We rent trucks to cold stores, where they are knocked about. Customers now want night-time put-away without a driver.
We need a driverless reach truck that a person can also drive from a seat.

1. Carry 2,000 kg at a 600 mm load centre, on ISO 6780 pallets of 1,200 × 1,000 mm, entered from the 1,000 mm side and loaded up to 1.4 m high.
2. Set pallets on beams 6.7 m up. A full lift with load takes 25 s at most.
3. Turn and stack in 3.4 m aisles, with 200 mm of that kept as clearance.
4. Pass doorways 1.6 m wide and 3.7 m high. Some rooms have a 3.7 m ceiling throughout, and there it must still fill beams at 2.0 m.
5. Travel at 6 km/h, laden, on level floors.
6. Correct for pallets standing up to 50 mm off line without moving the truck, and tip loads back by at least 3°.
7. Work at −25 °C, with trips to a wet dock.
8. Use the batteries we own: 48 V, 560 Ah, DIN 43531 C, 1,223 × 355 × 784 mm, 940 kg. One person must reach the cells for watering without a crane. Top-up charging is by our 100 A side-contact stations.
9. Take forks to ISO 2328 class 2A, so that our stock fits.
10. Meet ISO 3691-4 for driverless trucks, ISO 22915-3 for stability and ISO 6055 for overhead protection.
11. Weigh no more than 4.8 t with its battery, the limit of our delivery ramps.
12. We'll take 200 a year. The maker is a steel fabricator with a machine shop. It won't build press dies for this number, and a small crew assembles each truck under one crane.

**Design reasoning**

## What aisle, door and beam ask for

Three limits pull against each other: a 3.4 m aisle, a 3.7 m door and a 6.7 m beam. To clear that beam by 100 mm, with the pallet's deck 125 mm above its foot, the forks must reach 6.93 m. The worst load case is 2,000 kg at full height and reached out, because it both bends the mast and tips the truck.

| Choice | Taken | Alternative | Why the alternative loses |
|---|---|---|---|
| Load position | Mast rolls 600 mm along two legs | Counterbalanced truck, mast over the front axle | Aisle is 1.82 + √(1.52² + 0.5²) + 0.2 = 3.62 m |
| Reach | Whole mast moves | Fixed mast, scissors at the forks | Load lever on the mast grows from 0.92 to over 1.52 m |
| Stages | Three | Two | About 5.0 m of lift; rails as tall as the door add 0.7 m, still too little |
| Leg gap | 908 mm between the reach channels | 1,050 mm, to lower pallets between the legs | Truck grows to 1,546 mm, 27 mm a side in the door |

With the mast back, the aisle is 1.82 + √(0.855² + 0.5²) + 0.2 = 3.01 m. Reached out, the pallet's back stands 70 mm ahead of the leg tips, so it goes fully into the rack. A 1,000 mm pallet lowers to the floor only there.

## Lifting 7.5 m from a 3,355 mm mast

Three pairs of 177.8 mm rolled channels stand side by side. A central ram of 70 mm first lifts the carriage 2,540 mm through chains, and nothing rises above the closed mast except load and backrest. That serves the low rooms. Two rams of 50 mm then push the middle stage 2,480 mm, and its chains draw the inner stage up as far again. The forks end at 60 + 2,540 + 4,960 = 7,560 mm.

Pressure sets the order. Laden, the central ram needs about 12 MPa and the side rams about 14.

The payload's moment is 19.6 kN × 0.919 m = 18.0 kN m. One pair of rails has a section modulus of 2 × 181 cm³, which gives 50 MPa before local flange bending. Carriage rollers 450 mm apart take 18.0 / 0.45 / 2 = 20 kN each.

## One shaft for tilt and side shift

A chromed shaft of 69.85 mm lies in bronze bushes on the carriage. Two arms hang from it, and short cylinders push their lower ends. The fork frame slides on the same shaft and leans on acetal pads. This saves a second guide, which would push the load further forward.

## A drive that turns without twisting its cables

The motor stands still on a 25.4 mm plate. Its shaft passes down through the slewing bearing into a gearbox that turns with the wheel. A motor that turned with the wheel would drag its power cables through 360°. Spur and bevel pairs give 62/22 × 47/7 = 18.9 to 1.

## What each axis needs and has

Masses are estimates: mast and carriage 1,610 kg, whole truck 4,260 kg.

| Axis | Needs | Rated |
|---|---|---|
| Drive | 6,260 kg at 0.3 m/s² and 2 % rolling drag: 533 N m | 570 N m, peak 1,500 |
| Steer, standing | 0.7 × 26.7 kN × 114/4 mm = 533 N m | 430 N m, peak 900 |
| Reach | 3,610 kg on 4 %, rolling and starting: 3.2 kN, plus drag from the overhung load | 18.5 kN |
| Mast lift | (340 + 2 × 2,670) kg × g = 55.7 kN | 62.8 kN |
| Free lift | 2,350 kg × g, plus the crosshead: about 23.3 kN | 30.8 kN |
| Tilt | 14.3 kN m from the load, about 1 from the forks | 19.4 kN m |
| Side shift | 0.15 × (48 kN on pads + 53 kN on shaft) = 15 kN | 23.5 kN |

Standing steering draws on the motor's peak. At 175 mm/s the side rams take 41 l/min, and the pump displaces 18 cm³ × 2,500 rpm = 45. The oil carries 14.2 MPa × 0.69 l/s = 9.8 kW, from a motor of 12.5 kW.

## The battery as a trolley

The battery stands across the truck behind the mast, where its mass holds the rear down. Only 19 mm stays free above it, so its cells can't be watered in place. It therefore stands on a cradle with four rollers that run on top of the reach channels. A pin locks the cradle to the right leg. Moved to a second hole, the pin lets the reach carriage draw the battery 600 mm out from under its roof. Drawing it out sideways would need a roller stand in the aisle.

## Weight behind the load axle

Unladen, the drive wheel carries about 2,720 kg. With mast and load out, (2,720 × 1.525 − 1,610 × 0.6 − 2,000 × 0.855) / 1.525 = 965 kg is left. Three slabs in the left bay, one under each side floor and one under the cradle help to keep it there. A stiff truck would tip at about 5.8 %. With mast, legs and tyres giving, the estimate is 4.1 %, where the standard asks for 4 %. Sideways tipping with a raised load must also be worked out before release.

## Materials for 200 trucks a year

| Pieces | Material | Process, and what it asks |
|---|---|---|
| Bulkhead, leg plates, mast plates | S355NL | Laser or plasma, welded; flat outlines |
| Pillar, left wall, dash shelf, roof | S355NL | Laser, some rolled; single curves |
| Other skins, hood, floors | S235 | Laser, some rolled; single curves |
| Rails, guard beams | S355NL | Sawn stock; constant sections |
| Gear cases, hubs | Cast iron | Sand cast; draft, and stock on machined faces |
| Wheel shaft, ring gear | 42CrMo4 | Turned; gear hobbed |
| Drive's spur gears | 16MnCr5 | Hobbed, case-hardened |
| Bushes, tilt blocks | Phosphor bronze | Turned, sawn |
| Console, dash | ABS | Vacuum formed; 3° draft |
| Tank | HDPE | Rotation moulded; ports drilled after |

Plain S355JR is impact-tested at +20 °C only, 45 K above the cold store, where a knock could crack it. S355NL is tested at −50 °C, so the plates named above, the rails and the guard with its supports are made of it. Bumper, leg shells, fenders and backrest are of S235 without such a test, so they must be knocked at −25 °C before release.

None of these needs a press die. Motors, pump, cylinders, chains, bearings, forks, tyres, scanners and controllers are bought.

## Knocks, people and falling goods

A 31.75 mm bumper with a contact edge surrounds the rear. Six bolts hold it, so a bent one is changed without welding. Two scanners on its corners watch sides and stern, and two on the reach carriage look forward. A stop cuts the main contactor, the brake's supply and the feed of all valve coils, so lowering stops too.

The guard's two side beams yield at 2 × 19.05 × 88.9² / 4 × 345 = 26.0 kN m, or 65 kN on the foremost slat. A box beam takes the left one's share across to the right post as torsion. That post's tube alone yields at about 16 kN m, so what the pillar's skin adds has to be calculated before the guard is tested.

## Lines to a moving mast

Hoses and cables roll in a loop of radius 78 mm under the battery, where the largest hose allows 65. Four of the six lines climb behind the right rail and cross a pulley of radius 100 mm, and three go on over pulleys of 80 mm. A clamp in a slotted bracket draws them tight.

## Building and servicing it

1. Weld frame, ballast and guard, then fit load wheels and bumper.
2. Lower tank, drive unit, pump and valves in through the driver's doorway.
3. Roll in the battery, then fit electrics, console and seat.
4. Roll in the reach carriage, crane the nested mast onto it, shim it and bolt it.
5. Fit forks and backrest, run the hoses and fill.

Seat, deck and hood lift out as one and uncover the drive motor.

## Check against the brief

| Target | Verdict |
|---|---|
| 2,000 kg at 600 mm | Rams met: 55.7 of 62.8 kN. Structure not shown: rail flanges under the rollers and the welds' fatigue to be worked out, then tested |
| 6.7 m beam, 25 s | Met: 7,560 mm, 7,500 / 350 = 21.4 s |
| 3.4 m aisle | Met: 3.01 m |
| Doors | Met: 1,404 mm over the contact edge, 3,355 mm high |
| 2.0 m beam under 3.7 m | Met: forks need 2.23 m and reach 2.6 m with the mast closed; the load's top passes at 2.0 + 0.1 + 1.4 = 3.5 m |
| 6 km/h | Met: 7 km/h, with the forks above the front scanners' view |
| 50 mm, 3° | Shift met: 60 mm each way. Tilt is 4° from the mast, less its bending at full height: to be worked out, with longer tilt rams if under 3° is left |
| −25 °C, wet | To be tested, with knocks on the pieces of S235; main plates, rails and guard are of S355NL, impact-tested at −50 °C. Oil, scanners and cameras must first be chosen for frost and dew; only the lidar is specified as heated |
| Battery, watering, charging | Size and watering met: the 355 mm deep battery comes out 600 mm; running time in the cold to be tested. Charging open: do your stations meet contacts 475 mm above the floor on the truck's left? |
| Class 2A forks | Partly met: stock forks hang on the bars, but lack the pocket for the tip sensor that driverless work needs. Can your forks go to a fork maker for the pocket and a new proof test, or will driverless trucks keep the pair we supply? |
| ISO 3691-4, 22915-3, 6055 | Missed until the two lowering switches and the extra ballast are in; to be tested with them |
| 4.8 t | Met on estimates before the extra ballast: 3.85 t from a truck of the same class, 4.26 t summed by piece; to be weighed with it |
| Driver's seat | Met: seat, steering wheel, pedals, joystick and a key switch for manual or automatic |
| 200 a year, no press dies | Dies: met by the processes above. Open: a small crew's hours per truck, and a crane hook that reaches under the guard |

Weak spots, of which I accept the second:
- The tipping margin is thin. More ballast must go in at the rear, its mass to be worked out from weighed parts and the mast's measured bending, and its place still to be found, since the slabs fill the left bay up to the cables. By estimate 4,800 − 4,260 = 540 kg is free for it; the drive tyre must be rated for its share, and standing steering and starting get heavier.
- Lowered forks cover the front scanners, so the truck then creeps at 0.3 m/s.
- Only the controller keeps a wide pallet from being lowered onto the legs. Two switches, for height and reach, must cut the lowering valve's feed just above the legs unless the mast is out; empty forks then come down only there too. A side-shifted pallet can stand over a fender, 338 mm high, with its foot 125 mm under the forks and, tipped 2° forward, 17 mm lower still, so the first must trip above 480 mm by the lift's stopping distance. That distance, the switches' places and their wires' way through the rolling loop have still to be worked out.
- The two dowels between the gear cases will need hand fitting on some units, until one hole in the spur case becomes a slot like the case lid's.

The model that follows doesn't yet have the extra ballast or the two lowering switches. No truck should leave for a cold store until both are in and the truck has been tested with them. Your answer on the forks doesn't hold up release; the one on the charging stations does, since the truck's contacts may have to move.

design.py (build123d, millimetres) builds the pieces and their assembly, and ends with product, the parts list, where each made piece names the folder of its shop programs. Its other words: bodies: what moves as one, the first standing still; joins: how the copies of a body hold; joints: a tree, each at 0 in the pose drawn; after: joints that move first; holds_by: the pair that keeps a setting, or hand, or load; lifts_off: kept on by its weight, or free to be pulled out; stops: copies that meet at the end of a range; loops: pins that close a linkage; couples: gears, screws, belts and cables; rolls: how it runs on the floor; cables: drawn only; order: each copy with the way it comes from, and how far; show: about six seconds of the product at work; comes_out: pulls right out; along: threaded on before the wire is fixed; carries: the load of its use; yearly: how many are made in a year; spec: the ratings, loads, sizes and flows of such a product; drives: what moves each axis; tools: tool points with their payload. Part 1 of 6:

FILE: design.py
"""Driverless 2 t reach truck with a three-stage moving mast, tilting carriage and side shift."""
import math
from functools import cache

from build123d import *


# ---------------------------------------------------------------- sizes
# x points to the fork tips; the origin lies on the floor under the steering axis.
# Stock plate
T2, T3, T5, T6, T8, T10, T13, T16, T19, T25, T32, T38, T76, T102 = 1.9, 3.04, 4.76, 6.35, 7.94, 9.53, 12.7, 15.875, 19.05, 25.4, 31.75, 38.1, 76.2, 101.6
PITCH = {3: 0.5, 4: 0.7, 5: 0.8, 6: 1, 8: 1.25, 10: 1.5, 12: 1.75, 16: 2, 20: 2.5}
CLEAR = {3: 3.4, 4: 4.5, 5: 5.5, 6: 6.6, 8: 9, 10: 11, 12: 13.5, 16: 17.5, 20: 22}
RING_PRESS, BOND = 0.02, 0.04  # interference of a bearing's turning or clamped ring; play for a tyre's bonding coat

# Frame
WHEELBASE, HALF = 1525, 635
STERN_R, STERN_ANGLE, CORNER_R = 1750, 18.5, 90  # the rear is an arc about the middle of the load axle
BASE_Z, SKIRT_Z, LEG_X = 90, 315, 186
SKIN_INSET = 6
SKIN_Y = HALF - SKIN_INSET - T5  # inner face of the red skin
BULK_X, BULK_TOP = 244, 1108
BULK_FRONT = BULK_X + T13
SEAM_X, PANEL_X, PANEL_Z = 248, 648, 925
LEG_Y, LEG_TOP, LEG_FALL, LEG_TIP = 505, 290, 0.028, 1384
LEG_OUT = LEG_Y + T25
DECK_Z = 292  # underside of the battery cradle
SOLE_Z = 125
SOLE_TOP = SOLE_Z + T19
RIB_Y = 222
CHANNEL_H, CHANNEL_W, CHANNEL_T, CHANNEL_Z = 152.4, 50.8, 15.875, 174
CHANNEL_X, REACH_STOP_X = (275, 1661), 1643
DOOR_Y, SILL_Z, STEP_Y, STEP_Z = -420, 600, (160, 470), 540
LEFT_WALL_Z, FLOOR_Z, SEAT_Z, HOOD_Y = 960, 528, 895, 150
LEDGE, LEDGE_LENGTH, LEDGE_HOLES = 25.4, 180, (-60, 60)
FLOOR_LEDGES = [(BULK_X - LEDGE / 2, 420, 90), (120, SKIN_Y - LEDGE / 2, 0)]  # x, y, turn
SEAT_LEDGES = [(BULK_X - LEDGE / 2, 50, 90), (140, LEDGE / 2 - SKIN_Y, 0)]
BUMPER_Z, BUMPER_OUT, BUMPER_R, BUMPER_END, EDGE_END, EDGE_T = 104, 55, 100, 225, 140, 12
BUMPER_TOP = BUMPER_Z + T32 / 2
BUMPER_SIDE_BOLTS, BUMPER_REAR_BOLTS = (40, 130), (-120, 120)
FOOT_AT, FOOT_Z, FOOT_BORE = (25, 575), 20, 43
# The rear scanners stand on the bumper's corners, with their mirrors outside the flanks: each sweeps 252 degrees, forward along its side and back along the stern
SCANNER_AT, SCANNER_TURN, SCANNER_WINDOW, LASER_BOLTS = (-85, 643), 30, (157, 211), [(-20, 0), (20, 0)]
WINDOW_X, WINDOW_END_Y = -30, 260  # each scanner's window runs from the side round the corner and along the stern
POCKET_Z, POCKET_ARC, POCKET_Y = 118, 55, 585  # the scanner's pocket: its floor and arc in the skirt's corner, and its back in the sole
EDGE_LEAD_AT = (-6, 152)  # x, z in the skirt's left side
REAR_SENSOR_AT, HORN_AT = (320, 350), (310, 165)  # y, z
SLABS = 3  # counterweights
CHARGER_AT, SEAT_LEAD_AT = (110, 475), (140, -80)  # x, z on the left wall; x, y in the seat deck
CHARGER_SCREWS, CHARGER_STUDS, STUD_LENGTH = [(-70, 0), (70, 0)], [(-25, 0), (25, 0)], 24

# Overhead guard
GUARD_Z, BAND_Z, GUARD_X = 2200, 2100, 570
ROOF_Z = GUARD_Z - T6
POST_X, POST_Y, POST_WALL = 76.2, 101.6, 4.76
POST_AT = (0, POST_Y / 2 - SKIN_Y)
BEAM_Y, BEAM_H, BEAM_END = SKIN_Y - 2 * POST_WALL, 88.9, 455  # the side beams' outer faces, depth and front ends
GROMMET_Z, GROMMET_D = 2060, 25
ROOF_BOX_AT = (-90, -380)
LEFT_POST_D = 44.45
LEFT_POST_AT = (-(POST_X + LEFT_POST_D) / 2, 560)
SLATS_X, FRONT_BAND_X = (200, 280, 360, 440), 522
BEACONS_AT, SPOT_AT, LASER_AT = [(80, -450), (80, 450)], (-165, -90), (-105, 110)
LINE_LAMP_AT, CAMERA_AT = (490, 2165), (100, 2150)

# Load wheels
LOAD_D, LOAD_RIM, LOAD_W, LOAD_Y = 310, 254, 100, 535
LOAD_BEARING, LOAD_BEARINGS_Y = (50, 110, 27), (541, 580)  # 6310
HUB_FACE, HUB_DISH, HUB_BORE = 88, (224, 204), 96
HUB_POCKET = [(146, -5), (216, -5), (210, 56, 6), (152, 56, 6)]  # as cast: diameter, z, radius
FENDER_R, FENDER_ARC, CAP_SCREWS_D = 175, (-14, 136), 140

# Drive unit
DRIVE_D, DRIVE_RIM, DRIVE_W = 343, 280, 114
AXLE_Z = DRIVE_D / 2
RIM_BORE, RIM_PAD, RIM_WEB = 60, 146, (-52, -36)
RIM_DISH = [(252, DRIVE_W / 2), (238, -38, 6), (RIM_PAD + 0.2, -38)]  # as cast: diameter, z, radius
SPUR_M, PINION_TEETH, SPUR_TEETH, SPUR_Z, SPUR_W = 2.5, 22, 62, 390, 28
LAY_Y = SPUR_M * (PINION_TEETH + SPUR_TEETH) / 2
BEVEL_TEETH, CROWN_TEETH, CROWN_R, CROWN_INNER_R = 7, 47, 90, 62
BEVEL_TOOTH, CROWN_TOOTH = (1.29, 0.45, 1.92), (0.27, 1.47, 1.18)  # addendum, dedendum and thickness, in modules
SHIM_T, LAY_SHIM, CROWN_SHIM = 1.5, (30, 42), (50, 62)  # DIN 988, picked from 1.0 to 2.0 to set the pinion's depth and 0.15 of backlash
CROWN_KEY, GEAR_KEY, PINION_KEY, CROWN_KEY_TURNS = (14, 9, 70), (8, 7, 40), (8, 7, 22), (0, 180)  # DIN 6885
CROWN_KEY_SEAT, GEAR_BORE, GEAR_KEYWAY = (CROWN_KEY[0], 17, 58, 58 + CROWN_KEY[2]), 25, (8, 15.8)
DRAIN_AT, SEALING_RING = (0, 88), 1.5
LEVEL_PLUG_AT, BREATHER_AT = (26, SPUR_Z + 10), (79, SPUR_Z + 31)  # y, z in the spur case's wall
DRUM_Y, DRUM_R, DRUM_BORE, NOSE_Y, BEARING_Y, CAST_BORE, LAY_BORE = (65, 155), 118, 100, -8, -4, 68, 50
OIL_SEAL, SEAL_Y, SEAL_LEAD_IN, SEAL_FLANGE, WHEEL_FLANGE_Y = (60, 80, 8), -17, 56, 6, -20  # ISO 6194; the lip rides up a cone of 27 degrees
WHEEL_BEARING, LAY_BEARING, STEADY_BEARING, STEADY_SEAT = (50, 90, 60), (30, 62, 50), (30, 72, 19), 16
CASE_Z, CASE_FLOOR, CASE_TOP, CASE_R = 350, 376, 432, 100
CASE_BOLTS = [(sx * 45, LAY_Y + sy * 24) for sx in (-1, 1) for sy in (-1, 1)]
CASE_DOWELS, LID_DOWELS, DOWEL, DOWEL_DEPTH = [(-45, LAY_Y), (45, LAY_Y)], [(-91, LAY_Y / 2), (91, LAY_Y / 2)], (8, 24), 12
DOWEL_SLOT = (8.04, 9)  # the lid's second dowel stands in a slot that points at the first: width and length
LID_SCREWS = [(-91, 0), (91, 0), (-45, -79), (45, -79), (-91, 105), (91, 105), (-45, 184), (45, 184)]
COVER_SCREWS_D, SEAL_SCREWS_D, WHEEL_BOLTS_D = 218, 112, 112
STEER_M, RING_TEETH, STEER_TEETH, STEER_W = 3, 96, 18, 25
STEER_CENTRES = STEER_M * (RING_TEETH + STEER_TEETH) / 2
RING_Z = CASE_TOP + T19
SLEW_Z = RING_Z + 30
SLEW_INNER_BOLTS, SLEW_RACE, SLEW_OUTER_BOLTS, SLEW_D = 160, 195, 230, 260
SLEW_BORE, LID_RECESS, REGISTER, REGISTER_PLAY = 126, 100, 3, 0.04  # lid, ring gear, slewing ring and plate are centred on each other
SLEW_RECESS, MOTOR_PILOT = SLEW_D + 0.15, 95
PLATE_Z = SLEW_Z + 40 - REGISTER
PLATE_TOP = PLATE_Z + T25
PLATE_BOLTS = [(x, s * (RIB_Y + T25 / 2)) for x in (-140, 20, 180) for s in (-1, 1)]
MOTOR_D, MOTOR_H, MOTOR_EARS, BRAKE_SCREWS_D = 200, 270, 85, 132
STEER_EARS, ENCODER_EARS = (54, 26), 38
ENCODER_SHAFT_D, ENCODER_HUB, ENCODER_FLAT = 11, 26, (4.5, 19)  # the set screw's flat: from the axis, and above the pinion's foot
ENCODER_KEY, ENCODER_KEY_AT, ENCODER_KEYWAY = (4, 4, 20), (3, 3), (4, 7.3)  # DIN 6885
STEER_NOSE = (62, 41)  # holds the gearmotor's output bearing, close over the pinion
PILOTS = [(0, 0, MOTOR_PILOT + REGISTER_PLAY), (0, -STEER_CENTRES, STEER_NOSE[0] + 0.05), (STEER_CENTRES, 0, 36.1)]  # x, y, bore: drive motor, steering motor, encoder

# Hydraulic unit
PUMP_AT, PUMP_Z, PUMP_MOTOR_H, MOUNT_H = (-20, -385), 480, 330, 25
PUMP_BOLTS, PUMP_TANG = [(-53, 0), (53, 0)], (17, 8, 16)  # SAE A flange; the tang drive's width, thickness and length
TANK_AT, TANK_SIZE, TANK_WALL, TANK_GROOVE = (169, -381), (150, 232, 680), 5, 6
TANK_WING = (83, 156)  # how far it reaches out over the leg plate, and from what height
FILLER_Y, FILTER_Y, SUCTION_Z, RETURN_Z = -139, 60, 45, 170  # 26 l, filled to 24; the rams draw 15, which leaves the oil 250 deep
STRAP_Y, STRAP_Z, STRAP_SCREW = TANK_AT[1] - TANK_WING[0] / 2, 720, 183.5
VALVE_AT, VALVE_SCREWS, VALVE_DEPTH, GAUGE_Y = (-125, 720), (-55, 55), 78, 20  # y, z
# Hose ends, 24 degree cone (ISO 8434-1): the nut's width for each hose's diameter, and the length over stud, nut and ferrule. Ports lie 30 apart, and 35 from a DN10 hose, for the spanner
HOSE_NUTS, HOSE_END, PORT_STEPS = {16: 22, 13: 19, 11: 17}, 45, (0, 35, 65)
VALVE_PORTS, VALVE_PORT_X, VALVE_PORT_Z = [(16, -127), (11, -162), (11, -192), (11, -89), (11, -58)], 230, VALVE_AT[1] - 55  # hose and y: three to the mast, two to the reach ram
# Ways for cables and hoses, each lined with edge trim: y and z in the bulkhead, x and y in the tray
BULK_WINDOWS = {"Motor trim": (-35, 135, 640, 830), "Pump trim": (-245, -105, 832, 890), "Hose trim": (-219, -78, 190, 320),
                "Left bay trim": (270, 384, 452, 500), "Right bay trim": (-613, -585, 340, 480), "Encoder trim": (130, 200, 170, 240)}
SLOT_X, WINDOW_R = (BULK_FRONT + 6, BULK_FRONT + 40), 12
TRAY_SLOTS = {"Right slot trim": (*SLOT_X, -565, -490), "Middle slot trim": (*SLOT_X, -260, 140), "Left slot trim": (*SLOT_X, 270, 400)}
# Lines to the mast: diameter; y in the rolling loop and where it leaves the coupling block; x where it rises, and beside the outer rail
MAST_LINES = [(16, -146, -333, -189, -160), (11, -181, -298, -171, -144), (11, -211, -268, -155, -128), (8, -119, -246, -112, -112), (6, -110, -400, None, None), (5, -102, -232, None, None)]
LOOP_Z, LOOP_R, LOOP_CLAMP_SCREWS, LOOP_CLAMP_T = 123, 78, (-231, -66), 20
LOOP_TOP = LOOP_Z + 2 * LOOP_R
COUPLING_X, COUPLING_Y, COUPLING_H, COUPLING_SCREWS = (-597, -571), (-351, -128), 44, [(-584, -112), (-584, -366)]  # x from the middle of the rails
LOOP_END_X, TAIL_Y = COUPLING_X[1] + HOSE_END, -92

# Battery and console
BATTERY_X, BATTERY_SIZE = 288, (355, 1223, 784)  # DIN 43531 C
BATTERY_Z, BATTERY_POLES, POLE_LEAD_Z = DECK_Z + T13, [(300, -580), (300, -548)], 757
# The battery's own fuse sits on its front wall; y, and z above the battery's foot
FUSE_BOX, FUSE_BOX_T, FUSE_BOX_SCREWS = (-604, -478, 680, 778), 36, [(-592, 710), (-490, 710)]
FUSE_GLANDS_Y, GLAND_H = (-524, -496), 20
# The cradle rolls on the reach channels. Its pin locks it to the right leg; moved to the tow hole, it lets the reach carriage draw the battery out
CRADLE_X, CRADLE_HALF, CRADLE_PLAY = (277, 655), 611, 1
TRACK_ROLLER, TRACK_ROLLERS_X = (35, 18.8), (305, 625)
TRACK_Z, RUNNER_Y = CHANNEL_Z + (CHANNEL_H + TRACK_ROLLER[0]) / 2, LEG_Y - CRADLE_PLAY - TRACK_ROLLER[1]
LOCK_AT, TOW_X, PIN_D, PIN_TIP_Z = (695, -LEG_Y - T25 / 2), 660, 16, 256
LOCK_SENSOR, SENSOR_GAP, SENSOR_SCREWS, SENSOR_LEAD_X = (40, 26, 10), 3, [(14, 0), (30, 0)], 62  # one sees the pin in the leg, one the cradle at home
CRADLE_WEIGHT = (310, 630, -70, 400)  # x and y
TRAY_Z = BULK_TOP + T8
CONSOLE_AT, CONSOLE_SIZE, CONSOLE_WALL = (447, 0), (400, 1190, 230), 4
DASH_AT, DASH_SIZE = (110, 515), (210, 200, 130)
COVER_DRAFT, COVER_FLANGE, VENT_PITCH = 3, 24, 18
CONSOLE_SCREWS = [(sx * 165, sy * (CONSOLE_SIZE[1] / 2 + 13)) for sx in (-1, 1) for sy in (-1, 1)]
DASH_SCREWS = [(sx * (DASH_SIZE[0] / 2 + 13), 0) for sx in (-1, 1)]
STOP_AT, PLUG_AT = (386, 1226), (548, 1220)  # x, z on the console's right end
PLUG_POLES, SOCKET_Y, SOCKET_SCREWS = [(-22, 0), (22, 0)], (-578, -540), [(0, -30), (0, 30)]
LEADS_Y, LEAD_D = -636, 17  # the battery's leads hang from the plug, outside the tray and the battery's way
CLIP_AT, CLIP_T, CLIP_LEADS = (633, 990), 24, (-15, 15)  # x, z on the right front post
JOYSTICK_AT, KEY_AT, STALK_AT, STALK_D, TERMINAL_Z = (330, -130), (330, -20), (425, 125), 44.45, 1462
COOLER_X, COOLER_Y, COOLER_W, COOLER_H = 465, (-305, 75), 292.1, 44.45  # the inverters' heat sink
FIN_T, FIN_H, FIN_PITCH, FIN_GAPS = 3, 33, 14, 18
COOLER_HALF = (FIN_GAPS * FIN_PITCH + FIN_T) / 2
COOLER_SCREWS = [(COOLER_X + s * (COOLER_HALF + 10), y) for s in (-1, 1) for y in (-280, -115, 50)]
COOLER_TOP = TRAY_Z + COOLER_H
BOARD_AT, BOARD_SIZE, BOARD_T, BOARD_HOLES, STANDOFF = (520, 400), (160, 100), 1.6, (75, 45), 10
BOARD_PLUGS = {"supply": (60, 40), "fan": (20, 40), "pedals": (0, 40), "inverters": (-20, 40), "steering wheel": (-40, 40), "network": (-60, 40),
               "valves": (-19, -40), "carriage valve": (44, -40), "horn": (56, -40), "stop loop": (68, -20)}
# Boxed units: middle x, y; length, width, height. Each has an ear at both ends of its length
UNITS = {"Drive inverter": (465, -15, 220, 170, 90), "Pump inverter": (465, -215, 220, 170, 90), "Steering inverter": (400, -435, 130, 120, 60),
         "Contactor": (555, -405, 80, 60, 110), "Fuse": (555, -460, 90, 36, 40), "Steering fuse": (365, -515, 50, 30, 40), "Control fuse": (455, -515, 50, 30, 40),
         "Key relay": (455, -560, 50, 36, 55), "Charge contactor": (555, 140, 60, 50, 70), "Converter": (515, 235, 170, 90, 55), "Vehicle controller": (355, 212, 70, 100, 60),
         "Safety controller": (355, 330, 70, 110, 95), "Network switch": (355, 470, 70, 100, 60), "Mast junction": (465, 315, 50, 40, 45), "Valve relay": (570, 315, 50, 36, 70),
         "Blower": (465, -335, 252, 58, 66), "Fan": (500, 545, 120, 26, 128)}
ON_COOLER = ("Drive inverter", "Pump inverter")
EAR, EAR_T = 9, 8
SEAT_X, SEAT_SCREWS = 38, [(x, y) for x in (-70, 146) for y in (-300, -20)]
PEDALS_AT = [(20, 500), (140, 500)]

# Mast: x from the middle of the rails
MAST_X, REACH = 861, 600
RAIL_D, RAIL_W, RAIL_T, RAIL_LENGTH = 177.8, 57.15, 15.875, 3200
RAIL_BACK = -RAIL_D / 2
OUTER_Y, STAGE_STEP = 390, 62
MIDDLE_Y, INNER_Y, CHEEK_Y = OUTER_Y - STAGE_STEP, OUTER_Y - 2 * STAGE_STEP, OUTER_Y - 3 * STAGE_STEP
REACH_BASE_Z = 76
RAIL_Z = REACH_BASE_Z + T25
RAIL_TOP = RAIL_Z + RAIL_LENGTH
STAGE_ROLLERS_Z, STAGE_STROKE = (185, 745), 2480
ROLLER_PLAY, STUB_COLLAR, STUB_SEAT = 0.4, 8, 60
REACH_SIDE_Y, REACH_ROLLERS_X = OUTER_Y + T32 + T2, (-510, 110)
REACH_SLOPE, REACH_HORN = ((-180, 250), (-110, 450)), (-242, -210, 286)  # the side plates' rear edge pushes the cradle home, and the horn draws its pin
FRONT_SCANNER_AT = (135, 370)
MAST_BOLTS, MAST_PAD = [(x, z) for x in (-55, 0, 55) for z in (300, 420)], (-85, 85, 268, 450, 10)
HEAD_Z, HEAD_BACK, HEAD_TIE_Z, HEAD_TIE_T, FOOT_TIE_Z = 3355, -226, 2912, T38, 345
HEAD_TIE_X = (-206, -184)  # its bar between the two ears
LIFTING_EYE, TOP_STOP_Z = (38, 3324), 3283
TIES_Z, TIE_BACK, TIE_H = (1000, 2260), -203, 88.9
CLAMP_AT = (-179, 45)  # the hose clamps' screws: x, z on a tie gusset
CLAMP_TABS_Z, UNION_LINES_X = (2490, 1625), (-196, -156, -126, -102)  # at the lower tab the lines spread, for the unions' nuts
SHIELD_Y, SHIELD_SCREWS = 370, (-340, 340)
INNER_TIES_Z, INNER_FOOT_Z, MIDDLE_FOOT_Z = (300 + T38, 1400, 3200), 300, 240
SIDE_RAM_AT, SIDE_RAM_D, SIDE_ROD_D = (-142, 338), 70, 50
SIDE_RAM_Z = FOOT_TIE_Z + T25
CHAIN_R, CHAIN_D, SHEAVE_BEARING = 56, 16, (35, 72, 27)  # leaf chain BL634, bearing 3207
SHEAVE_X, SHEAVE_Y, SHEAVE_Z, HANGER_X = -142, 206, 3170, -168
HANGER_RIM, HANGER_TOE_Y, HANGER_TOE_H = 45, SIDE_RAM_AT[1] - 28, 20  # the sheave hanger's toes end a weld's width short of the side rods
FREE_X, FREE_LIFT, FREE_ROD_D, CROSSHEAD_Z, FREE_SHEAVE_Y, PULLEY_Y = -15, 2540, 70, 1750, 75, 97
# Pulleys: radius to the hoses' middle, width, and each groove's place and width. The hoses are SAE 100R17: DN10 bends to 65, DN6 to 50
HEAD_PULLEY, HEAD_PULLEY_Z = (100, 57, [(10.25, 16.5), (25.75, 11.5), (38.75, 11.5), (50.25, 8.5)]), SHEAVE_Z - 12
HOSE_PULLEY, PULLEY_RIM = (80, 52, [(18, 11.5), (34, 11.5)]), 4
# The lines are clamped in line with the head pulley, on the head tie and on the inner stage, and again under the crosshead's pulleys. Keepers close the grooves
HEAD_CLAMP_SCREWS, HEAD_CLAMP_Z, LINE_CLAMP_T = (-100, -78), HEAD_TIE_Z + HEAD_TIE_T / 2, 26
STAGE_CLAMP_X, STAGE_CLAMP_SCREWS, STAGE_CLAMP_Z, TENSION = (-179, -96), (-170, -105), 575, 20  # it slides so far each way, to draw the lines tight
RISER_X, RISER_SCREWS = -73, (100, 146)
KEEPER_PIN_Y, KEEPER_GAP, HOSE_KEEPER_SCREWS = 116, 4, [(-28, 0), (28, 0)]
FREE_RAM_Z = INNER_FOOT_Z + T38
CROSSHEAD_HALF, CROSSHEAD_H, CROSSHEAD_BORE, CROSSHEAD_SOCKET = 55, 88.9, 44, (40, 22)
CROSSHEAD_PIN, FREE_EARS_Z, FREE_PAD_BOLTS = 54, 1580, (-58, 58)
REACH_RAM_X, REACH_RAM_Z, REACH_LUG_X, REACH_FLANGE_BOLTS = 222, 140, 53, (-50, 50)
MANIFOLD_AT, MANIFOLD_SIZE, MANIFOLD_PORT, MANIFOLD_BOLTS = (0, 690), (110, 104, 44), 35, [(17, -17), (-15, 15)]  # x, z; the DN10 ports lie so far from the middle
REACH_ENCODER_AT = (110, 122)
LIFT_ENCODER_AT, LIFT_ENCODER_SIZE, LIFT_ENCODER_SCREWS = (-55, 110), 120, [(69, -40), (-69, 48)]
LIFT_WIRE_AT, LIFT_STUD_Z = (-20, 162), 240  # its wire rises to a stud on the carriage's left cheek
BLOCK, BLOCK_HALF, BLOCK_BOLTS = 50.8, 37, (-25, 25)

# Carriage: x from the middle of the rails, z from the top of the fork blades
FORK_LOW, FORK_Z = 60, 765
LIFTED = FORK_Z - FORK_LOW
CARRIAGE_ROLLERS_Z, CROSS_X, CHAIN_LUG_Z = (140, 590), 92, 240
SHAFT_AT, SHAFT_D, SHAFT_HALF, BUSH_D, BUSH_LENGTH, DOG = (188, 400), 69.85, 392, 80, 56, 5
BUSH_PLAY, BUSH_LAND, BUSH_COLLAR, GREASE_Z = 0.25, 40, BUSH_D + 8, -7
GREASE_GROOVE = (SHAFT_D + 3, GREASE_Z - 2, GREASE_Z + 2)
TILT_Y, TILT_Z, TILT_UP, TILT_DOWN, TILT_BOLT, TILT_RAM_D = 135, 90, 4, 2, 46, 60
TILT_ARM, ARM_BORE = SHAFT_AT[1] - TILT_Z, SHAFT_D + 0.05
TILT_BLOCK, TILT_BLOCK_BORE, TILT_SLOT = (28.575, 30), 20.1, (29, 60)
SHIFT, SHIFT_AT, SHIFT_BOLT, SHIFT_RAM_D, SHIFT_BORE = 60, (203, 250), 46, 60, 60.4
BAR_X, BAR_Z, BAR_SPAN, BAR_H, FRAME_Y = 247, 36, 407, 101.6, 410  # ISO 2328 class 2A
LIP_T, LIP_H, LIP_ANGLE = 16, 13, 20
BAR_FRONT = BAR_X + T32
TILT_BAR_T, PAD_Y, PAD_SCREWS, PAD_T, PAD_SUNK = T32, 225, (-60, 60), 5.9, 0.5
TILT_BAR_X = BAR_X - 0.05 - PAD_T - TILT_BAR_T
FRAME_HANGER_Y, KEEPER_Y = 275, 28
HANGER_FRONT, ROOT_GAP = BAR_X + 16, 1  # the frame hangers reach in between the fork bars
FORK_LEAD_X = (HANGER_FRONT + BAR_FRONT) / 2  # the sensors' leads cross between hanger and fork
FORK_T, FORK_W, FORK_LENGTH, FORK_Y = 40, 120, 1150, 280
FORK_FACE = BAR_FRONT + FORK_T
HOOK_H, HOOK_TOE, LATCH_X, LATCH_LIFT = 44, 12, -10.5, 10
FORK_TOP = BAR_Z + BAR_SPAN + HOOK_H - HOOK_TOE
# Each fork has a sensor in a pocket under its tip, and a groove for the lead along its neutral axis; x from the back of the shank
FORK_TIP, FORK_TAPER = FORK_T + FORK_LENGTH, 570
TIP_SENSOR, TIP_SENSOR_Z, TIP_SCREWS = (FORK_TIP - 49, FORK_TIP - 3, -17, 17), (-11.5, -4.5), [(FORK_TIP - 30, -9), (FORK_TIP - 30, 9)]
FORK_GROOVE, FORK_GROOVE_R, FORK_GROOVE_TOP, TIP_LEAD_Z = 6, 16, 250, -8.5
FORK_GROOVE_Y = (FORK_W - FORK_GROOVE) / 2
TIP_GROOVE = [(TIP_SENSOR[0], 0), (FORK_TIP - 70, 0), (FORK_TIP - 110, FORK_GROOVE_Y), (FORK_TIP - 150, FORK_GROOVE_Y)]  # x, y under the tip
SIDE_GROOVE = [(FORK_TIP - 150, TIP_LEAD_Z), (FORK_TIP - FORK_TAPER, -FORK_T / 2), (FORK_T / 2, -FORK_T / 2), (FORK_T / 2, FORK_GROOVE_TOP)]  # x, z in the left side
PALLET_SENSOR_SCREWS, PALLET_SENSOR_T = [(0, 22), (0, 44)], 26  # y, and z from the lower bar's lip
NOTCHES, NOTCH_W, NOTCH_H = range(-350, 351, 70), 10.4, 10  # for the forks' latches
BACKREST_BOLTS, BACKREST_Z, BACKREST_X = [(250, 250), (250, 400)], (560, 1005), 255
BACKREST_SLATS = (-305, -183, -61, 61, 183, 305)
PALLET_X, PALLET = 377, (1200, 1000, 150)  # ISO 6780

# ---------------------------------------------------------------- features
WAYS = {"x": (1, 0, 0), "y": (0, 1, 0), "z": (0, 0, 1), "-x": (-1, 0, 0), "-y": (0, -1, 0), "-z": (0, 0, -1)}
HERE = Location()


def aim(x, y, z, way="z"):
    """A place whose own z points along `way`."""
    return Location(Plane((x, y, z), x_dir=(0, 1, 0) if "x" in way else (1, 0, 0), z_dir=WAYS[way]))


def sides(y, x=0, z=0):
    """The right and the left place of a flat piece whose middle plane lies at y."""
    return [Pos(x, -y, z), Pos(x, y, z)]


def outward(x, y, z):
    """The right and the left place of a round piece that points away from the middle."""
    return [aim(x, -y, z, "-y"), aim(x, y, z, "y")]


def radial(y):
    """A frame on the load axle whose -x runs square through the stern at y."""
    return Pos(WHEELBASE, 0, 0) * Rot(0, 0, -math.degrees(math.asin(y / STERN_R)))


def circle_of(d, count, start=0.0, at=(0, 0)):
    turns = [math.radians(start + 360 * k / count) for k in range(count)]
    return [(at[0] + d / 2 * math.cos(a), at[1] + d / 2 * math.sin(a)) for a in turns]


def square_of(u, v):
    return [(-u, -v), (u, -v), (u, v), (-u, v)]


def rect(u0, u1, v0, v1, r=0):
    return [(u0, v0, r), (u1, v0, r), (u1, v1, r), (u0, v1, r)]


def both(half):
    """Corners (u, v[, r]) of one half, and their mirror image about v = 0."""
    return half + [(c[0], -c[1], *c[2:]) for c in reversed(half)]


def outline(corners):
    """A sketch through corners (u, v), or (u, v, radius) where they are rounded."""
    points, runs = [Vector(*c[:2]) for c in corners], []
    for k, (p, c) in enumerate(zip(points, corners)):
        if len(c) > 2 and c[2]:
            a, b = (points[k - 1] - p).normalized(), (points[(k + 1) % len(points)] - p).normalized()
            half = math.acos(a.dot(b)) / 2
            back = c[2] / math.tan(half)
            runs.append((p + a * back, p + (a + b).normalized() * (c[2] / math.sin(half) - c[2]), p + b * back))
        else:
            runs.append((p,))
    edges = []
    for before, run in zip(runs[-1:] + runs, runs):
        if (run[0] - before[-1]).length > 1e-5:
            edges.append(Edge.make_line(before[-1], run[0]))
        if len(run) == 3:
            edges.append(Edge.make_three_point_arc(*run))
    return Face(Wire(edges))


def inset(line, by):
    """An open line of corners, moved to its left."""
    points = [Vector(*c[:2]) for c in line]
    lefts = [Vector(0, 0, 1).cross((b - a).normalized()) for a, b in zip(points, points[1:])]
    moved = []
    for c, p, a, b in zip(line, points, lefts[:1] + lefts, lefts + lefts[-1:]):
        q = p + (a + b) * (by / (1 + a.dot(b)))
        moved.append((q.X, q.Y, c[2] - by * math.copysign(1, a.cross(b).Z) if len(c) > 2 and c[2] else 0))
    return moved


def strip(line, t):
    """The section of a sheet of thickness t that lies on the left of a line."""
    return line + inset(line, t)[::-1]


def stern(by, front):
    """The plan of the rear, from the left side round to the right, `by` inside the skirt's face."""
    apex = WHEELBASE - STERN_R / math.cos(math.radians(STERN_ANGLE))
    corner = apex + HALF * math.tan(math.radians(STERN_ANGLE))
    return inset([(front, HALF), (corner, HALF, CORNER_R), (apex, 0, STERN_R), (corner, -HALF, CORNER_R), (front, -HALF)], by)


def bumper_line(front):
    """The bumper's outer edge, from the left side round to the right."""
    left, corner, apex, _, _ = stern(-BUMPER_OUT, front)
    return [left[:2], (*corner[:2], BUMPER_R), apex, (corner[0], -corner[1], BUMPER_R), (front, -left[1])]


def prism(axis, a, b, sketch, mode, at=HERE):
    """Extrudes from a to b. Sketches across x are drawn in (y, z), across y in (x, z), across z in (x, y)."""
    plane = {"x": Plane.YZ.offset(a), "y": Plane.XZ.offset(-a), "z": Plane.XY.offset(a)}[axis]
    way = (Location((0, 0, 0), at.orientation) * Pos(WAYS[axis])).position
    extrude(sketch.moved(at * Location(plane)), amount=b - a, dir=way, mode=mode, clean=False)


def discs(d, points):
    return Sketch([Face(Wire.make_circle(d / 2, Plane((u, v, 0)))) for u, v in points])


def pad(axis, a, b, corners, at=HERE):
    prism(axis, a, b, outline(corners), Mode.ADD, at)


def cut(axis, a, b, corners, at=HERE):
    prism(axis, a, b, outline(corners), Mode.SUBTRACT, at)


def trim(axis, a, b, corners):
    prism(axis, a, b, outline(corners), Mode.INTERSECT)


def boss(axis, a, b, d, points=((0, 0),), at=HERE):
    prism(axis, a, b, discs(d, points), Mode.ADD, at)


def holes(axis, a, b, d, points=((0, 0),), at=HERE):
    prism(axis, a, b, discs(d, points), Mode.SUBTRACT, at)


def tapped(axis, mouth, floor, d, points=((0, 0),), at=HERE):
    """Blind threads; the tap drill goes three pitches deeper."""
    holes(axis, mouth, floor, d, points, at)
    holes(axis, floor, floor + math.copysign(3 * PITCH[d], floor - mouth), round(d - PITCH[d] + 0.01, 1), points, at)


def countersunk(top, bottom, d, points, sunk=0):
    """Holes down z for ISO 10642 heads, which lie `sunk` under the face."""
    with Locations(*[(x, y, top) for x, y in points]):
        CounterSinkHole(CLEAR[d] / 2, 1.12 * d + sunk, top - bottom, 90)


def block(x0, x1, y0, y1, z0, z1, r=0):
    pad("z", z0, z1, rect(x0, x1, y0, y1, r))


def spin(rows, at=HERE, mode=Mode.ADD):
    """A body of revolution about z, through rows of (diameter, z[, radius])."""
    section = outline([(r[0] / 2, *r[1:]) for r in rows]).moved(at * Location(Plane.XZ))
    revolve(section, Axis.Z.located(at), mode=mode)


def sleeve(hole, d, z0, z1, c=0.5):
    """A ring with all four edges broken."""
    spin([(hole + 2 * c, z0), (d - 2 * c, z0), (d, z0 + c), (d, z1 - c), (d - 2 * c, z1), (hole + 2 * c, z1), (hole, z1 - c), (hole, z0 + c)])


def hexagon(flats, z0, z1, mode=Mode.ADD):
    prism("z", z0, z1, outline(circle_of(flats / math.cos(math.pi / 6), 6)), mode)


def hose_end(d, at):
    """The stud, nut and ferrule of a hose of diameter d, up z from its port."""
    flats = HOSE_NUTS[d]
    spin([(0, 0), (flats - 4, 0), (flats - 4, 24), (d + 4, 24), (d + 4, HOSE_END), (0, HOSE_END)], at)
    pad("z", 6, 24, circle_of(flats / math.cos(math.pi / 6), 6), at)


def teeth(module, count, z0, z1, backlash=0.2):
    """An involute gear, 20 degrees and 2.25 modules deep; a tooth stands on +x."""
    pitch = module * count / 2
    base, root, tip = pitch * math.cos(math.radians(20)), pitch - 1.25 * module, pitch + module
    involute = lambda r: math.tan(math.acos(min(base / r, 1))) - math.acos(min(base / r, 1))
    half = lambda r: (math.pi * module / 2 - backlash) / (2 * pitch) + involute(pitch) - involute(r)
    low, edges = max(base, root), []
    for k in range(count):
        at = lambda r, side, k=k: Vector(r, 0).rotate(Axis.Z, 360 * k / count + math.degrees(side * half(r)))
        for side in (-1, 1):
            edges.append(Edge.make_three_point_arc(at(low, side), at((low + tip) / 2, side), at(tip, side)))
            if low > root:
                edges.append(Edge.make_line(at(root, side), at(low, side)))
        edges += [Edge.make_three_point_arc(at(tip, -1), at(tip, 0), at(tip, 1)), Edge.make_line(at(root, 1), at(root, -1, k + 1))]
    prism("z", z0, z1, Face(Wire(edges)), Mode.ADD)


def bevel_flank(count, mate, addendum, dedendum, thick):
    """A bevel tooth's flank from root to tip, as (cone angle, angle from the tooth's middle): a spherical involute of 20 degrees."""
    pitch, reach = math.atan2(count, mate), math.hypot(count, mate) / 2
    base = math.asin(math.sin(pitch) * math.cos(math.radians(20)))
    roll = lambda g: math.acos(min(math.cos(g) / math.cos(base), 1)) / math.sin(base) - math.acos(min(math.tan(base) / math.tan(g), 1))
    root, tip = pitch - math.atan(dedendum / reach), pitch + math.atan(addendum / reach)
    low = max(root, base)
    return [(g, thick / count + roll(pitch) - roll(g)) for g in (root, *(low + (tip - low) * k / 5 for k in range(1, 6)))]


def bore(d, z0, z1, c=0.5):
    """A bore along z with a lead-in at both ends."""
    spin([(0, z0), (d + 2 * c, z0), (d, z0 + c), (d, z1 - c), (d + 2 * c, z1), (0, z1)], mode=Mode.SUBTRACT)


def lead_in(d, at, c=0.5):
    """The chamfer at the mouth of a bore that opens along the place's z."""
    spin([(0, 0), (d + 2 * c, 0), (d, -c), (0, -c)], at, Mode.SUBTRACT)


def keyway(width, to, z0, z1):
    """DIN 6885, in a hub, toward +x."""
    cut("z", z0, z1, rect(0, to, -width / 2, width / 2))


def key_seat(width, floor, z0, z1, at=HERE):
    """DIN 6885, in a shaft, toward +x."""
    cut("x", floor, floor + 12, rect(-width / 2, width / 2, z0, z1, width / 2), at)


def channel(depth, width, wall):
    """A channel's section: its back on v = 0, its flanges toward +v."""
    return [(-depth / 2, 0), (depth / 2, 0), (depth / 2, width), (depth / 2 - wall, width), (depth / 2 - wall, wall),
            (wall - depth / 2, wall), (wall - depth / 2, width), (-depth / 2, width)]


def drafted(length, width, height, corner, edge):
    """The shape of a formed cover: drafted sides and a rounded top edge."""
    with BuildPart() as form:
        with BuildSketch():
            RectangleRounded(length, width, corner)
        extrude(amount=height, taper=COVER_DRAFT)
        fillet(form.faces().sort_by(Axis.Z)[-1].edges(), edge)
    return form.part


def leg_top(x):
    return LEG_TOP - LEG_FALL * (x - LEG_X)


def ledge_screws(ledges):
    return [(x, y + h) if turn else (x + h, y) for x, y, turn in ledges for h in LEDGE_HOLES]


def unit_screws(*names):
    return [(x + s * (length / 2 + EAR), y) for x, y, length, _, _ in map(UNITS.get, names) for s in (-1, 1)]


def shifted(points, at):
    return [(u + at[0], v + at[1]) for u, v in points]


DECK_SCREWS = ledge_screws(SEAT_LEDGES)[1:]  # the seat stands over the first hole
RING_BOLTS = circle_of(SLEW_INNER_BOLTS, 6, 30)
ON_TRAY = [name for name in UNITS if name not in ON_COOLER]
LEG_SLOPE = Rot(0, math.degrees(math.atan(LEG_FALL)), 0)
PIN_SENSOR = Pos(LOCK_AT[0], LOCK_AT[1] - PIN_D / 2 - SENSOR_GAP, leg_top(LOCK_AT[0])) * LEG_SLOPE * Rot(0, 0, -90)
CRADLE_SENSOR_AT = (T25 - RUNNER_Y + SENSOR_GAP, DECK_Z - T38 / 2)  # y, z
CONSOLE_END = aim(0, -CONSOLE_SIZE[1] / 2, 0, "-y") * Rot(-COVER_DRAFT, 0, 0)  # the console's right end, in its own frame
CONSOLE_FRONT = aim(CONSOLE_SIZE[0] / 2, 0, 0, "x") * Rot(-COVER_DRAFT, 0, 0)


def on_console_end(x, z, left=False):
    """The place on the console's right or left end at the product's x and z."""
    return Pos(*CONSOLE_AT, TRAY_Z) * Rot(0, 0, 180 * left) * CONSOLE_END * Pos((x - CONSOLE_AT[0]) * (-1 if left else 1), z - TRAY_Z, 0)


# ---------------------------------------------------------------- frame
def make_bulkhead():
    with BuildPart() as p:
        pad("x", 0, T13, [(-LEG_Y, BASE_Z), (LEG_Y, BASE_Z), (LEG_Y, DECK_Z), (SKIN_Y, DECK_Z), (SKIN_Y, BULK_TOP), (-SKIN_Y, BULK_TOP), (-SKIN_Y, DECK_Z), (-LEG_Y, DECK_Z)])
        prism("x", 0, T13, Sketch([outline(rect(*window, WINDOW_R)) for window in BULK_WINDOWS.values()]), Mode.SUBTRACT)
        holes("x", 0, T13, 64, [(0, REACH_RAM_Z)])
        holes("x", 0, T13, 12, [(y, REACH_RAM_Z) for y in REACH_FLANGE_BOLTS])
        holes("x", 0, T13, CLEAR[12], [(VALVE_AT[0] + y, VALVE_AT[1]) for y in VALVE_SCREWS])
        holes("x", 0, T13, 8, [(STRAP_Y + s * STRAP_SCREW, STRAP_Z) for s in (-1, 1)] + [(y, LOOP_TOP) for y in LOOP_CLAMP_SCREWS] + [HORN_AT, REACH_ENCODER_AT])
        holes("x", 0, T13, 4, shifted(SENSOR_SCREWS, CRADLE_SENSOR_AT))
    return p.part


def make_bulkhead_bar():
    """Stiffens the bulkhead under the reach ram."""
    with BuildPart() as p:
        block(-T38, 0, -RIB_Y, RIB_Y, 0, T16)
    return p.part


def make_leg_plate():
    with BuildPart() as p:
        boss("y", -T25 / 2, T25 / 2, 2 * FENDER_R, [(WHEELBASE, LOAD_D / 2)])
        cut("y", -T25 / 2, T25 / 2, rect(0, 2 * WHEELBASE, -100, BASE_Z))
        pad("y", -T25 / 2, T25 / 2, [(LEG_X, BASE_Z), (WHEELBASE, BASE_Z), (WHEELBASE, leg_top(WHEELBASE)), (BULK_FRONT + 15, leg_top(BULK_FRONT + 15)), (BULK_FRONT, DECK_Z), (LEG_X, DECK_Z)])
        holes("z", PIN_TIP_Z - 4, DECK_Z, PIN_D + 1, [(LOCK_AT[0], 0)])
        holes("y", -T25 / 2, T25 / 2, 60, [(WHEELBASE, LOAD_D / 2)])
    return p.part


def make_left_leg_shell():
    """A tapering U that closes the leg into a box."""
    bend_r = 12
    with BuildPart() as p:
        top = Pos(LEG_X, 0, LEG_TOP) * LEG_SLOPE
        pad("x", -20, LEG_TIP, strip([(HALF, -90), (HALF, 0, bend_r + T8), (LEG_OUT, 0)], T8), top)
        pad("x", LEG_X - 20, LEG_TIP + LEG_X, strip([(LEG_OUT, BASE_Z), (HALF, BASE_Z, bend_r + T8), (HALF, 205)], T8))
        trim("y", LEG_OUT, HALF, [(LEG_X, 0), (LEG_TIP - 20, 0), (LEG_TIP - 20, 195), (LEG_TIP, 228), (LEG_TIP, 400), (LEG_X, 400)])
    return p.part


def make_right_leg_shell():
    """Carries the battery pin's sensor, whose lead runs inside."""
    with BuildPart() as p:
        add(mirror(make_left_leg_shell(), Plane.XZ, mode=Mode.PRIVATE))
        holes("z", -T8 - 1, 1, 4, SENSOR_SCREWS, PIN_SENSOR)
        holes("z", -T8 - 1, 1, 20, [(SENSOR_LEAD_X, 0)], PIN_SENSOR)
    return p.part


def make_reach_channel():
    with BuildPart() as p:
        pad("x", 0, CHANNEL_X[1] - CHANNEL_X[0], channel(CHANNEL_H, CHANNEL_W, CHANNEL_T))
        holes("z", 0, CHANNEL_T, 12, [(REACH_STOP_X - CHANNEL_X[0], 0)])  # for the screw that keeps the reach carriage in
    return p.part


def make_fender():
    """Rolled over the load wheel, with a short straight at each end."""
    r, tail, start, end = FENDER_R + T8, 12, *map(math.radians, FENDER_ARC)
    middle, half = (start + end) / 2, (end - start) / 2
    with BuildPart() as p:
        line = [(r * math.cos(start) + tail * math.sin(start), r * math.sin(start) - tail * math.cos(start)),
                (r / math.cos(half) * math.cos(middle), r / math.cos(half) * math.sin(middle), r),
                (r * math.cos(end) - tail * math.sin(end), r * math.sin(end) + tail * math.cos(end))]
        pad("y", (LEG_Y + 10 - HALF) / 2, (HALF - LEG_Y - 10) / 2, strip(line, T8))
    return p.part


def make_axle():
    collar, end = LOAD_BEARINGS_Y[0] - LEG_OUT, LOAD_BEARINGS_Y[1] + LOAD_BEARING[2] - LEG_OUT - 0.5
    with BuildPart() as p:
        spin([(0, -20), (57.6, -20), (59.6, -19), (59.6, 0), (68, 0), (68, collar), (LOAD_BEARING[0], collar), (LOAD_BEARING[0], end - 1), (LOAD_BEARING[0] - 2, end), (0, end)])
        tapped("z", end, end - 28, 16)
    return p.part


def make_rib():
    back = WHEELBASE - math.sqrt((STERN_R - T10) ** 2 - (RIB_Y + T25) ** 2)
    with BuildPart() as p:
        pad("y", -T25 / 2, T25 / 2, [(back, BASE_Z), (BULK_X, BASE_Z), (BULK_X, PLATE_Z), (back + 10, PLATE_Z), (back + 10, SKIRT_Z + 5), (back, SKIRT_Z - 5)])
        cut("y", -T25 / 2, T25 / 2, rect(-90, 150, 230, 400, 40))
        tapped("z", PLATE_Z, PLATE_Z - 30, 12, [(x, 0) for x, y in PLATE_BOLTS if y > 0])
    return p.part


def make_sole():
    """The floor of a side bay."""
    with BuildPart() as p:
        pad("z", -T19 / 2, T19 / 2, stern(T10, BULK_X))
        trim("z", -T19, T19, [(-300, RIB_Y + T25), (BULK_X, RIB_Y + T25), (BULK_X, LEG_Y), (LEG_X, LEG_Y), (LEG_X, 700), (-300, 700)])
        holes("z", -T19, T19, 16, [FOOT_AT])
        cut("z", -T19, T19, rect(-300, WINDOW_X, POCKET_Y, 700, 12))
    return p.part


def make_counterweight():
    """Three lie in the left bay, clear of the scanner's view. With them and the weights under soles and cradle, the truck with 2000 kg raised and
    reached out by estimate only just stands on a slope of 4 % (ISO 22915-3) while mast, legs and tyres give; more ballast has still to go in."""
    inner, front = RIB_Y + T25 + 6, BULK_X - 8
    with BuildPart() as p:
        pad("z", 0, T102, [(front, inner, 10), (front, LEG_Y - 7, 10), (LEG_X - 6, LEG_Y - 7, 10), (LEG_X - 6, 612, 10), (10, 612, 10), (10, 550, 10), (-102, 550, 10), (-148, 395, 10), (-148, inner, 10)])
    return p.part


def make_sole_weight():
    """Lies under each sole, clear of the foot and of the bumper's screws."""
    inner, front, outer = RIB_Y + T25 + 6, BULK_X - 8, FOOT_AT[1] - 36
    with BuildPart() as p:
        pad("z", -T38 / 2, T38 / 2, [(front, inner, 10), (front, LEG_Y - 7, 10), (LEG_X - 6, LEG_Y - 7, 10), (LEG_X - 6, outer, 10), (-118, outer, 10), (-186, inner, 10)])
    return p.part

def make_skirt():
    centre = (stern(0, 0)[1][0] + CORNER_R * math.tan(math.radians(45 - STERN_ANGLE / 2)), HALF - CORNER_R)  # of the left corner
    rim = circle_of(3 * CORNER_R, 1, 90 + POCKET_ARC, centre)[0]
    with BuildPart() as p:
        pad("z", BASE_Z, SKIRT_Z, strip(stern(0, LEG_X), T10))
        for s in (-1, 1):  # the two scanners' fields overlap right behind the bumper
            end = [tuple((radial(s * WINDOW_END_Y) * Pos(depth - STERN_R, 0, 0)).position)[:2] for depth in (60, -40)]
            cut("z", *SCANNER_WINDOW, [(WINDOW_X, s * (HALF + 20)), (WINDOW_X, s * 540), *end, (end[1][0], s * (HALF + 20))])
            cut("z", POCKET_Z, SCANNER_WINDOW[1], [(x, s * y) for x, y in ((WINDOW_X, HALF + 20), (WINDOW_X, centre[1]), centre, rim, (rim[0], HALF + 20))])
        holes("y", 0, HALF, 14, [EDGE_LEAD_AT])
        holes("y", -HALF, HALF, CLEAR[10], [(x, BUMPER_Z) for x in BUMPER_SIDE_BOLTS])
        for y in BUMPER_REAR_BOLTS:
            holes("x", -STERN_R - 5, -STERN_R + 20, CLEAR[10], [(0, BUMPER_Z)], radial(y))
    return p.part


def make_pillar():
    """The red right rear corner: side, corner post and the rear wall up to the sill."""
    with BuildPart() as p:
        pad("z", DECK_Z, BAND_Z, strip(stern(SKIN_INSET, SEAM_X - 1), T5))
        cut("x", -1900, -1000, rect(0, 900, 0, GUARD_Z), radial(STEP_Y[0]))
        cut("x", -1800, -1400, [(0, SILL_Z, 60), (900, SILL_Z), (900, BAND_Z + 10), (0, BAND_Z + 10, 45)], radial(DOOR_Y))
        cut("y", -HALF, -SKIN_Y + 1, [(300, PANEL_Z), (124, PANEL_Z, 20), (37, 2050, 45), (90, BAND_Z + 10), (300, BAND_Z + 10)])
        cut("z", 0, SKIRT_Z, rect(-300, LEG_X + 2, -HALF, HALF))
    return p.part


def make_left_wall():
    """The red left rear corner with the entry step."""
    with BuildPart() as p:
        pad("z", DECK_Z, LEFT_WALL_Z, strip(stern(SKIN_INSET, SEAM_X - 1), T5))
        cut("x", -1900, -1000, rect(-1100, 0, 0, GUARD_Z), radial(STEP_Y[0]))
        cut("x", -1800, -1400, rect(-600, 0, STEP_Z, GUARD_Z, 60), radial(STEP_Y[1]))
        cut("z", 0, SKIRT_Z, rect(-300, LEG_X + 2, -HALF, HALF))
        holes("x", -STERN_R - 5, -STERN_R + 20, 22.5, [(0, REAR_SENSOR_AT[1])], radial(REAR_SENSOR_AT[0]))
        holes("y", SKIN_Y, HALF, CLEAR[8], shifted(CHARGER_SCREWS, CHARGER_AT))
        holes("y", SKIN_Y, HALF, 24, shifted(CHARGER_STUDS, CHARGER_AT))
    return p.part


def make_side_panel():
    with BuildPart() as p:
        pad("y", -T5 / 2, T5 / 2, [(SEAM_X + 1, leg_top(SEAM_X) + 1), (PANEL_X, leg_top(PANEL_X) + 1), (PANEL_X, PANEL_Z - 42, 15), (PANEL_X - 95, PANEL_Z - 10, 200), (SEAM_X + 1, PANEL_Z)])
    return p.part


def make_cradle():
    """Its lug has a hole over the right leg plate and one ahead of the reach carriage's horn."""
    (x0, z0), (x1, z1) = REACH_SLOPE
    (back, front), (x, y), nose = CRADLE_X, LOCK_AT, MAST_X + x0 + (x1 - x0) * (DECK_Z - z0) / (z1 - z0) - CRADLE_PLAY
    with BuildPart() as p:
        lug = [(front, y - 62, 10), (x + 24, y - 26, 15), (x + 24, y + 26, 15), (nose, y + 46, 10), (nose, 5 - REACH_SIDE_Y, 3), (front, 5 - REACH_SIDE_Y, 4)]
        pad("z", 0, T13, [(back, CRADLE_HALF, 6), (back, -CRADLE_HALF, 6), (front, -CRADLE_HALF, 6), *lug, (front, CRADLE_HALF, 6)])
        holes("z", 0, T13, PIN_D + 1, [LOCK_AT, (TOW_X, -REACH_SIDE_Y - T25 / 2)])
    return p.part


def make_cradle_runner():
    with BuildPart() as p:
        block(BULK_FRONT, CRADLE_X[1] - 5, -T25 / 2, T25 / 2, DECK_Z - T38, DECK_Z)
        holes("y", -T25, T25, 16, [(x, TRACK_Z) for x in TRACK_ROLLERS_X])
    return p.part


def make_cradle_weight():
    """Hangs under the cradle, over the reach ram and beside the rolling loop."""
    with BuildPart() as p:
        block(*CRADLE_WEIGHT, -T76, 0, 10)
    return p.part


def make_cradle_lip():
    """Higher than the gap over the battery, which so can't jump it."""
    with BuildPart() as p:
        block(0, T10, -OUTER_Y, OUTER_Y, 0, T25)
    return p.part


def make_battery_pin():
    """Its head lies on z = 0."""
    tip = PIN_TIP_Z - BATTERY_Z
    with BuildPart() as p:
        spin([(0, tip), (PIN_D - 6, tip), (PIN_D, tip + 4), (PIN_D, 0), (27, 0), (28, 0.5), (28, 30), (24, 32), (0, 32)])
    return p.part


def make_front_post():
    """Stands on the leg shell; the right one carries the clip of the battery's leads."""
    back, front = PANEL_X - 2 - T38, PANEL_X - 2
    with BuildPart() as p:
        pad("y", -T10 / 2, T10 / 2, [(back, leg_top(back)), (front, leg_top(front)), (front, BULK_TOP), (back, BULK_TOP)])
        holes("y", -T10, T10, 6, [CLIP_AT])
    return p.part


def make_tray():
    """Roof of the battery bay and floor of the console."""
    with BuildPart() as p:
        block(BULK_X, PANEL_X - 1, -SKIN_Y, SKIN_Y, 0, T8, 4)
        for slot in TRAY_SLOTS.values():
            cut("z", 0, T8, rect(*slot, WINDOW_R))
        holes("z", 0, T8, 6, shifted(CONSOLE_SCREWS, CONSOLE_AT) + COOLER_SCREWS + unit_screws(*ON_TRAY))
        holes("z", 0, T8, 3, shifted(square_of(*BOARD_HOLES), BOARD_AT))
    return p.part


def make_socket_bracket():
    """Takes the pull of the battery plug; x from the plug's middle."""
    with BuildPart() as p:
        pad("y", 0, T6, [(-42, TRAY_Z), (42, TRAY_Z), (42, PLUG_AT[1] + 45, 8), (-42, PLUG_AT[1] + 45, 8)])
        holes("y", 0, T6, CLEAR[8], shifted(SOCKET_SCREWS, (0, PLUG_AT[1])))
    return p.part


def make_stalk():
    """Carries the terminal; its cable runs inside."""
    with BuildPart() as p:
        boss("z", 0, TERMINAL_Z - TRAY_Z + 40, STALK_D)
        holes("z", 0, TERMINAL_Z, STALK_D - 2 * POST_WALL)
        holes("y", 0, STALK_D, 20.5, [(0, 130)])
    return p.part


def make_dash_shelf():
    """The guard's left post stands on it."""
    with BuildPart() as p:
        pad("z", 0, T16, stern(SKIN_INSET + T5, BULK_X))
        trim("z", 0, T16, [(-300, STEP_Y[1] + 20), (-70, STEP_Y[1] + 20, 30), (-40, 405, 30), (300, 405), (300, 700), (-300, 700)])
        holes("z", 0, T16, 6, shifted(DASH_SCREWS, DASH_AT))
        holes("z", 0, T16, 40, [(DASH_AT[0] + 60, DASH_AT[1] + 50)])
    return p.part


def make_ledge():
    with BuildPart() as p:
        block(-LEDGE_LENGTH / 2, LEDGE_LENGTH / 2, -LEDGE / 2, LEDGE / 2, -LEDGE, 0)
        holes("z", -LEDGE, 0, 8, [(h, 0) for h in LEDGE_HOLES])
    return p.part


def make_pump_bracket():
    """Stands on the right sole with a narrow foot."""
    high, out = PUMP_Z - SOLE_TOP, MOTOR_EARS + 33
    with BuildPart() as p:
        pad("x", -108, 108, strip([(out, 0), (out, high, 12 + T8), (MOTOR_EARS - 22, high)], T8))
        for s in (-1, 1):
            cut("y", out - T8, out, [(s * 55, -1), (s * 120, -1), (s * 120, high - 30), (s * 55, 100, 40)])
        cut("y", out - T8, out, [(-60, high - 60, 12), (60, high - 60, 12), (0, 110, 12)])
        holes("z", high - T8, high, 8, [(s * MOTOR_EARS, MOTOR_EARS) for s in (-1, 1)])
    return p.part


def make_floor_plate():
    with BuildPart() as p:
        pad("z", 0, T6, stern(SKIN_INSET + T5 + 2, BULK_X - 2))
        trim("z", 0, T6, rect(-300, 300, RIB_Y + T25 + 6, 700))
        holes("z", 0, T6, CLEAR[8], ledge_screws(FLOOR_LEDGES) + PEDALS_AT)
        holes("z", 0, T6, 30, [(180, 560), (80, 560)])
    return p.part


def make_bumper():
    with BuildPart() as p:
        (_, wide), corner, apex, _, _ = bumper_line(BUMPER_END)
        side = [(BUMPER_END, HALF), (BUMPER_END, HALF + 12, 6), (BUMPER_END - 70, wide, 40), corner]
        pad("z", -T32 / 2, T32 / 2, side + [apex] + [(c[0], -c[1], *c[2:]) for c in side[::-1]])
        cut("z", -T32, T32, stern(0, BUMPER_END + 10))
        holes("z", -T32, T32, CLEAR[8], both(circle_of(2 * LASER_BOLTS[1][0], 2, SCANNER_TURN, SCANNER_AT)))
        for s in (-1, 1):
            tapped("y", s * HALF, s * (HALF + 19), 10, [(x, 0) for x in BUMPER_SIDE_BOLTS])
        for y in BUMPER_REAR_BOLTS:
            holes("x", -STERN_R + 2, -STERN_R - 1, 10, at=radial(y))
            tapped("x", -STERN_R, -STERN_R - 19, 10, at=radial(y))
    return p.part


def make_foot():
    """Stops the truck from leaning over a rear corner."""
    high = SOLE_Z - FOOT_Z
    with BuildPart() as p:
        spin([(27, 0), (48, 0), (60, 6), (60, high - 1), (58, high), (CLEAR[16], high), (CLEAR[16], FOOT_BORE), (26, FOOT_BORE), (26, 0.5)])
    return p.part


def make_load_hub():
    (_, seat, wide), first, second = LOAD_BEARING, LOAD_BEARINGS_Y[0] - LOAD_Y, LOAD_BEARINGS_Y[1] - LOAD_Y
    seat -= RING_PRESS
    with BuildPart() as p:
        spin([(seat + 2, 0), (LOAD_RIM - 2, 0), (LOAD_RIM, 1), (LOAD_RIM, LOAD_W - 1), (LOAD_RIM - 2, LOAD_W), (HUB_DISH[0], LOAD_W), (HUB_DISH[1], HUB_FACE),
              (seat + 2, HUB_FACE), (seat, HUB_FACE - 1), (seat, second), (HUB_BORE, second), (HUB_BORE, first + wide), (seat, first + wide), (seat, 1)])
        spin(HUB_POCKET, mode=Mode.SUBTRACT)
        tapped("z", HUB_FACE, HUB_FACE - 14, 6, circle_of(CAP_SCREWS_D, 4))
    return p.part


def make_hub_cap():
    with BuildPart() as p:
        boss("z", 0, T5, CAP_SCREWS_D + 24)
        holes("z", 0, T5, CLEAR[6], circle_of(CAP_SCREWS_D, 4))
        holes("z", 0, T5, 34)
    return p.part


def make_axle_spacer():
    with BuildPart() as p:
        sleeve(LOAD_BEARING[0] + 0.4, 66, 0, LOAD_BEARINGS_Y[1] - LOAD_BEARINGS_Y[0] - LOAD_BEARING[2])
    return p.part
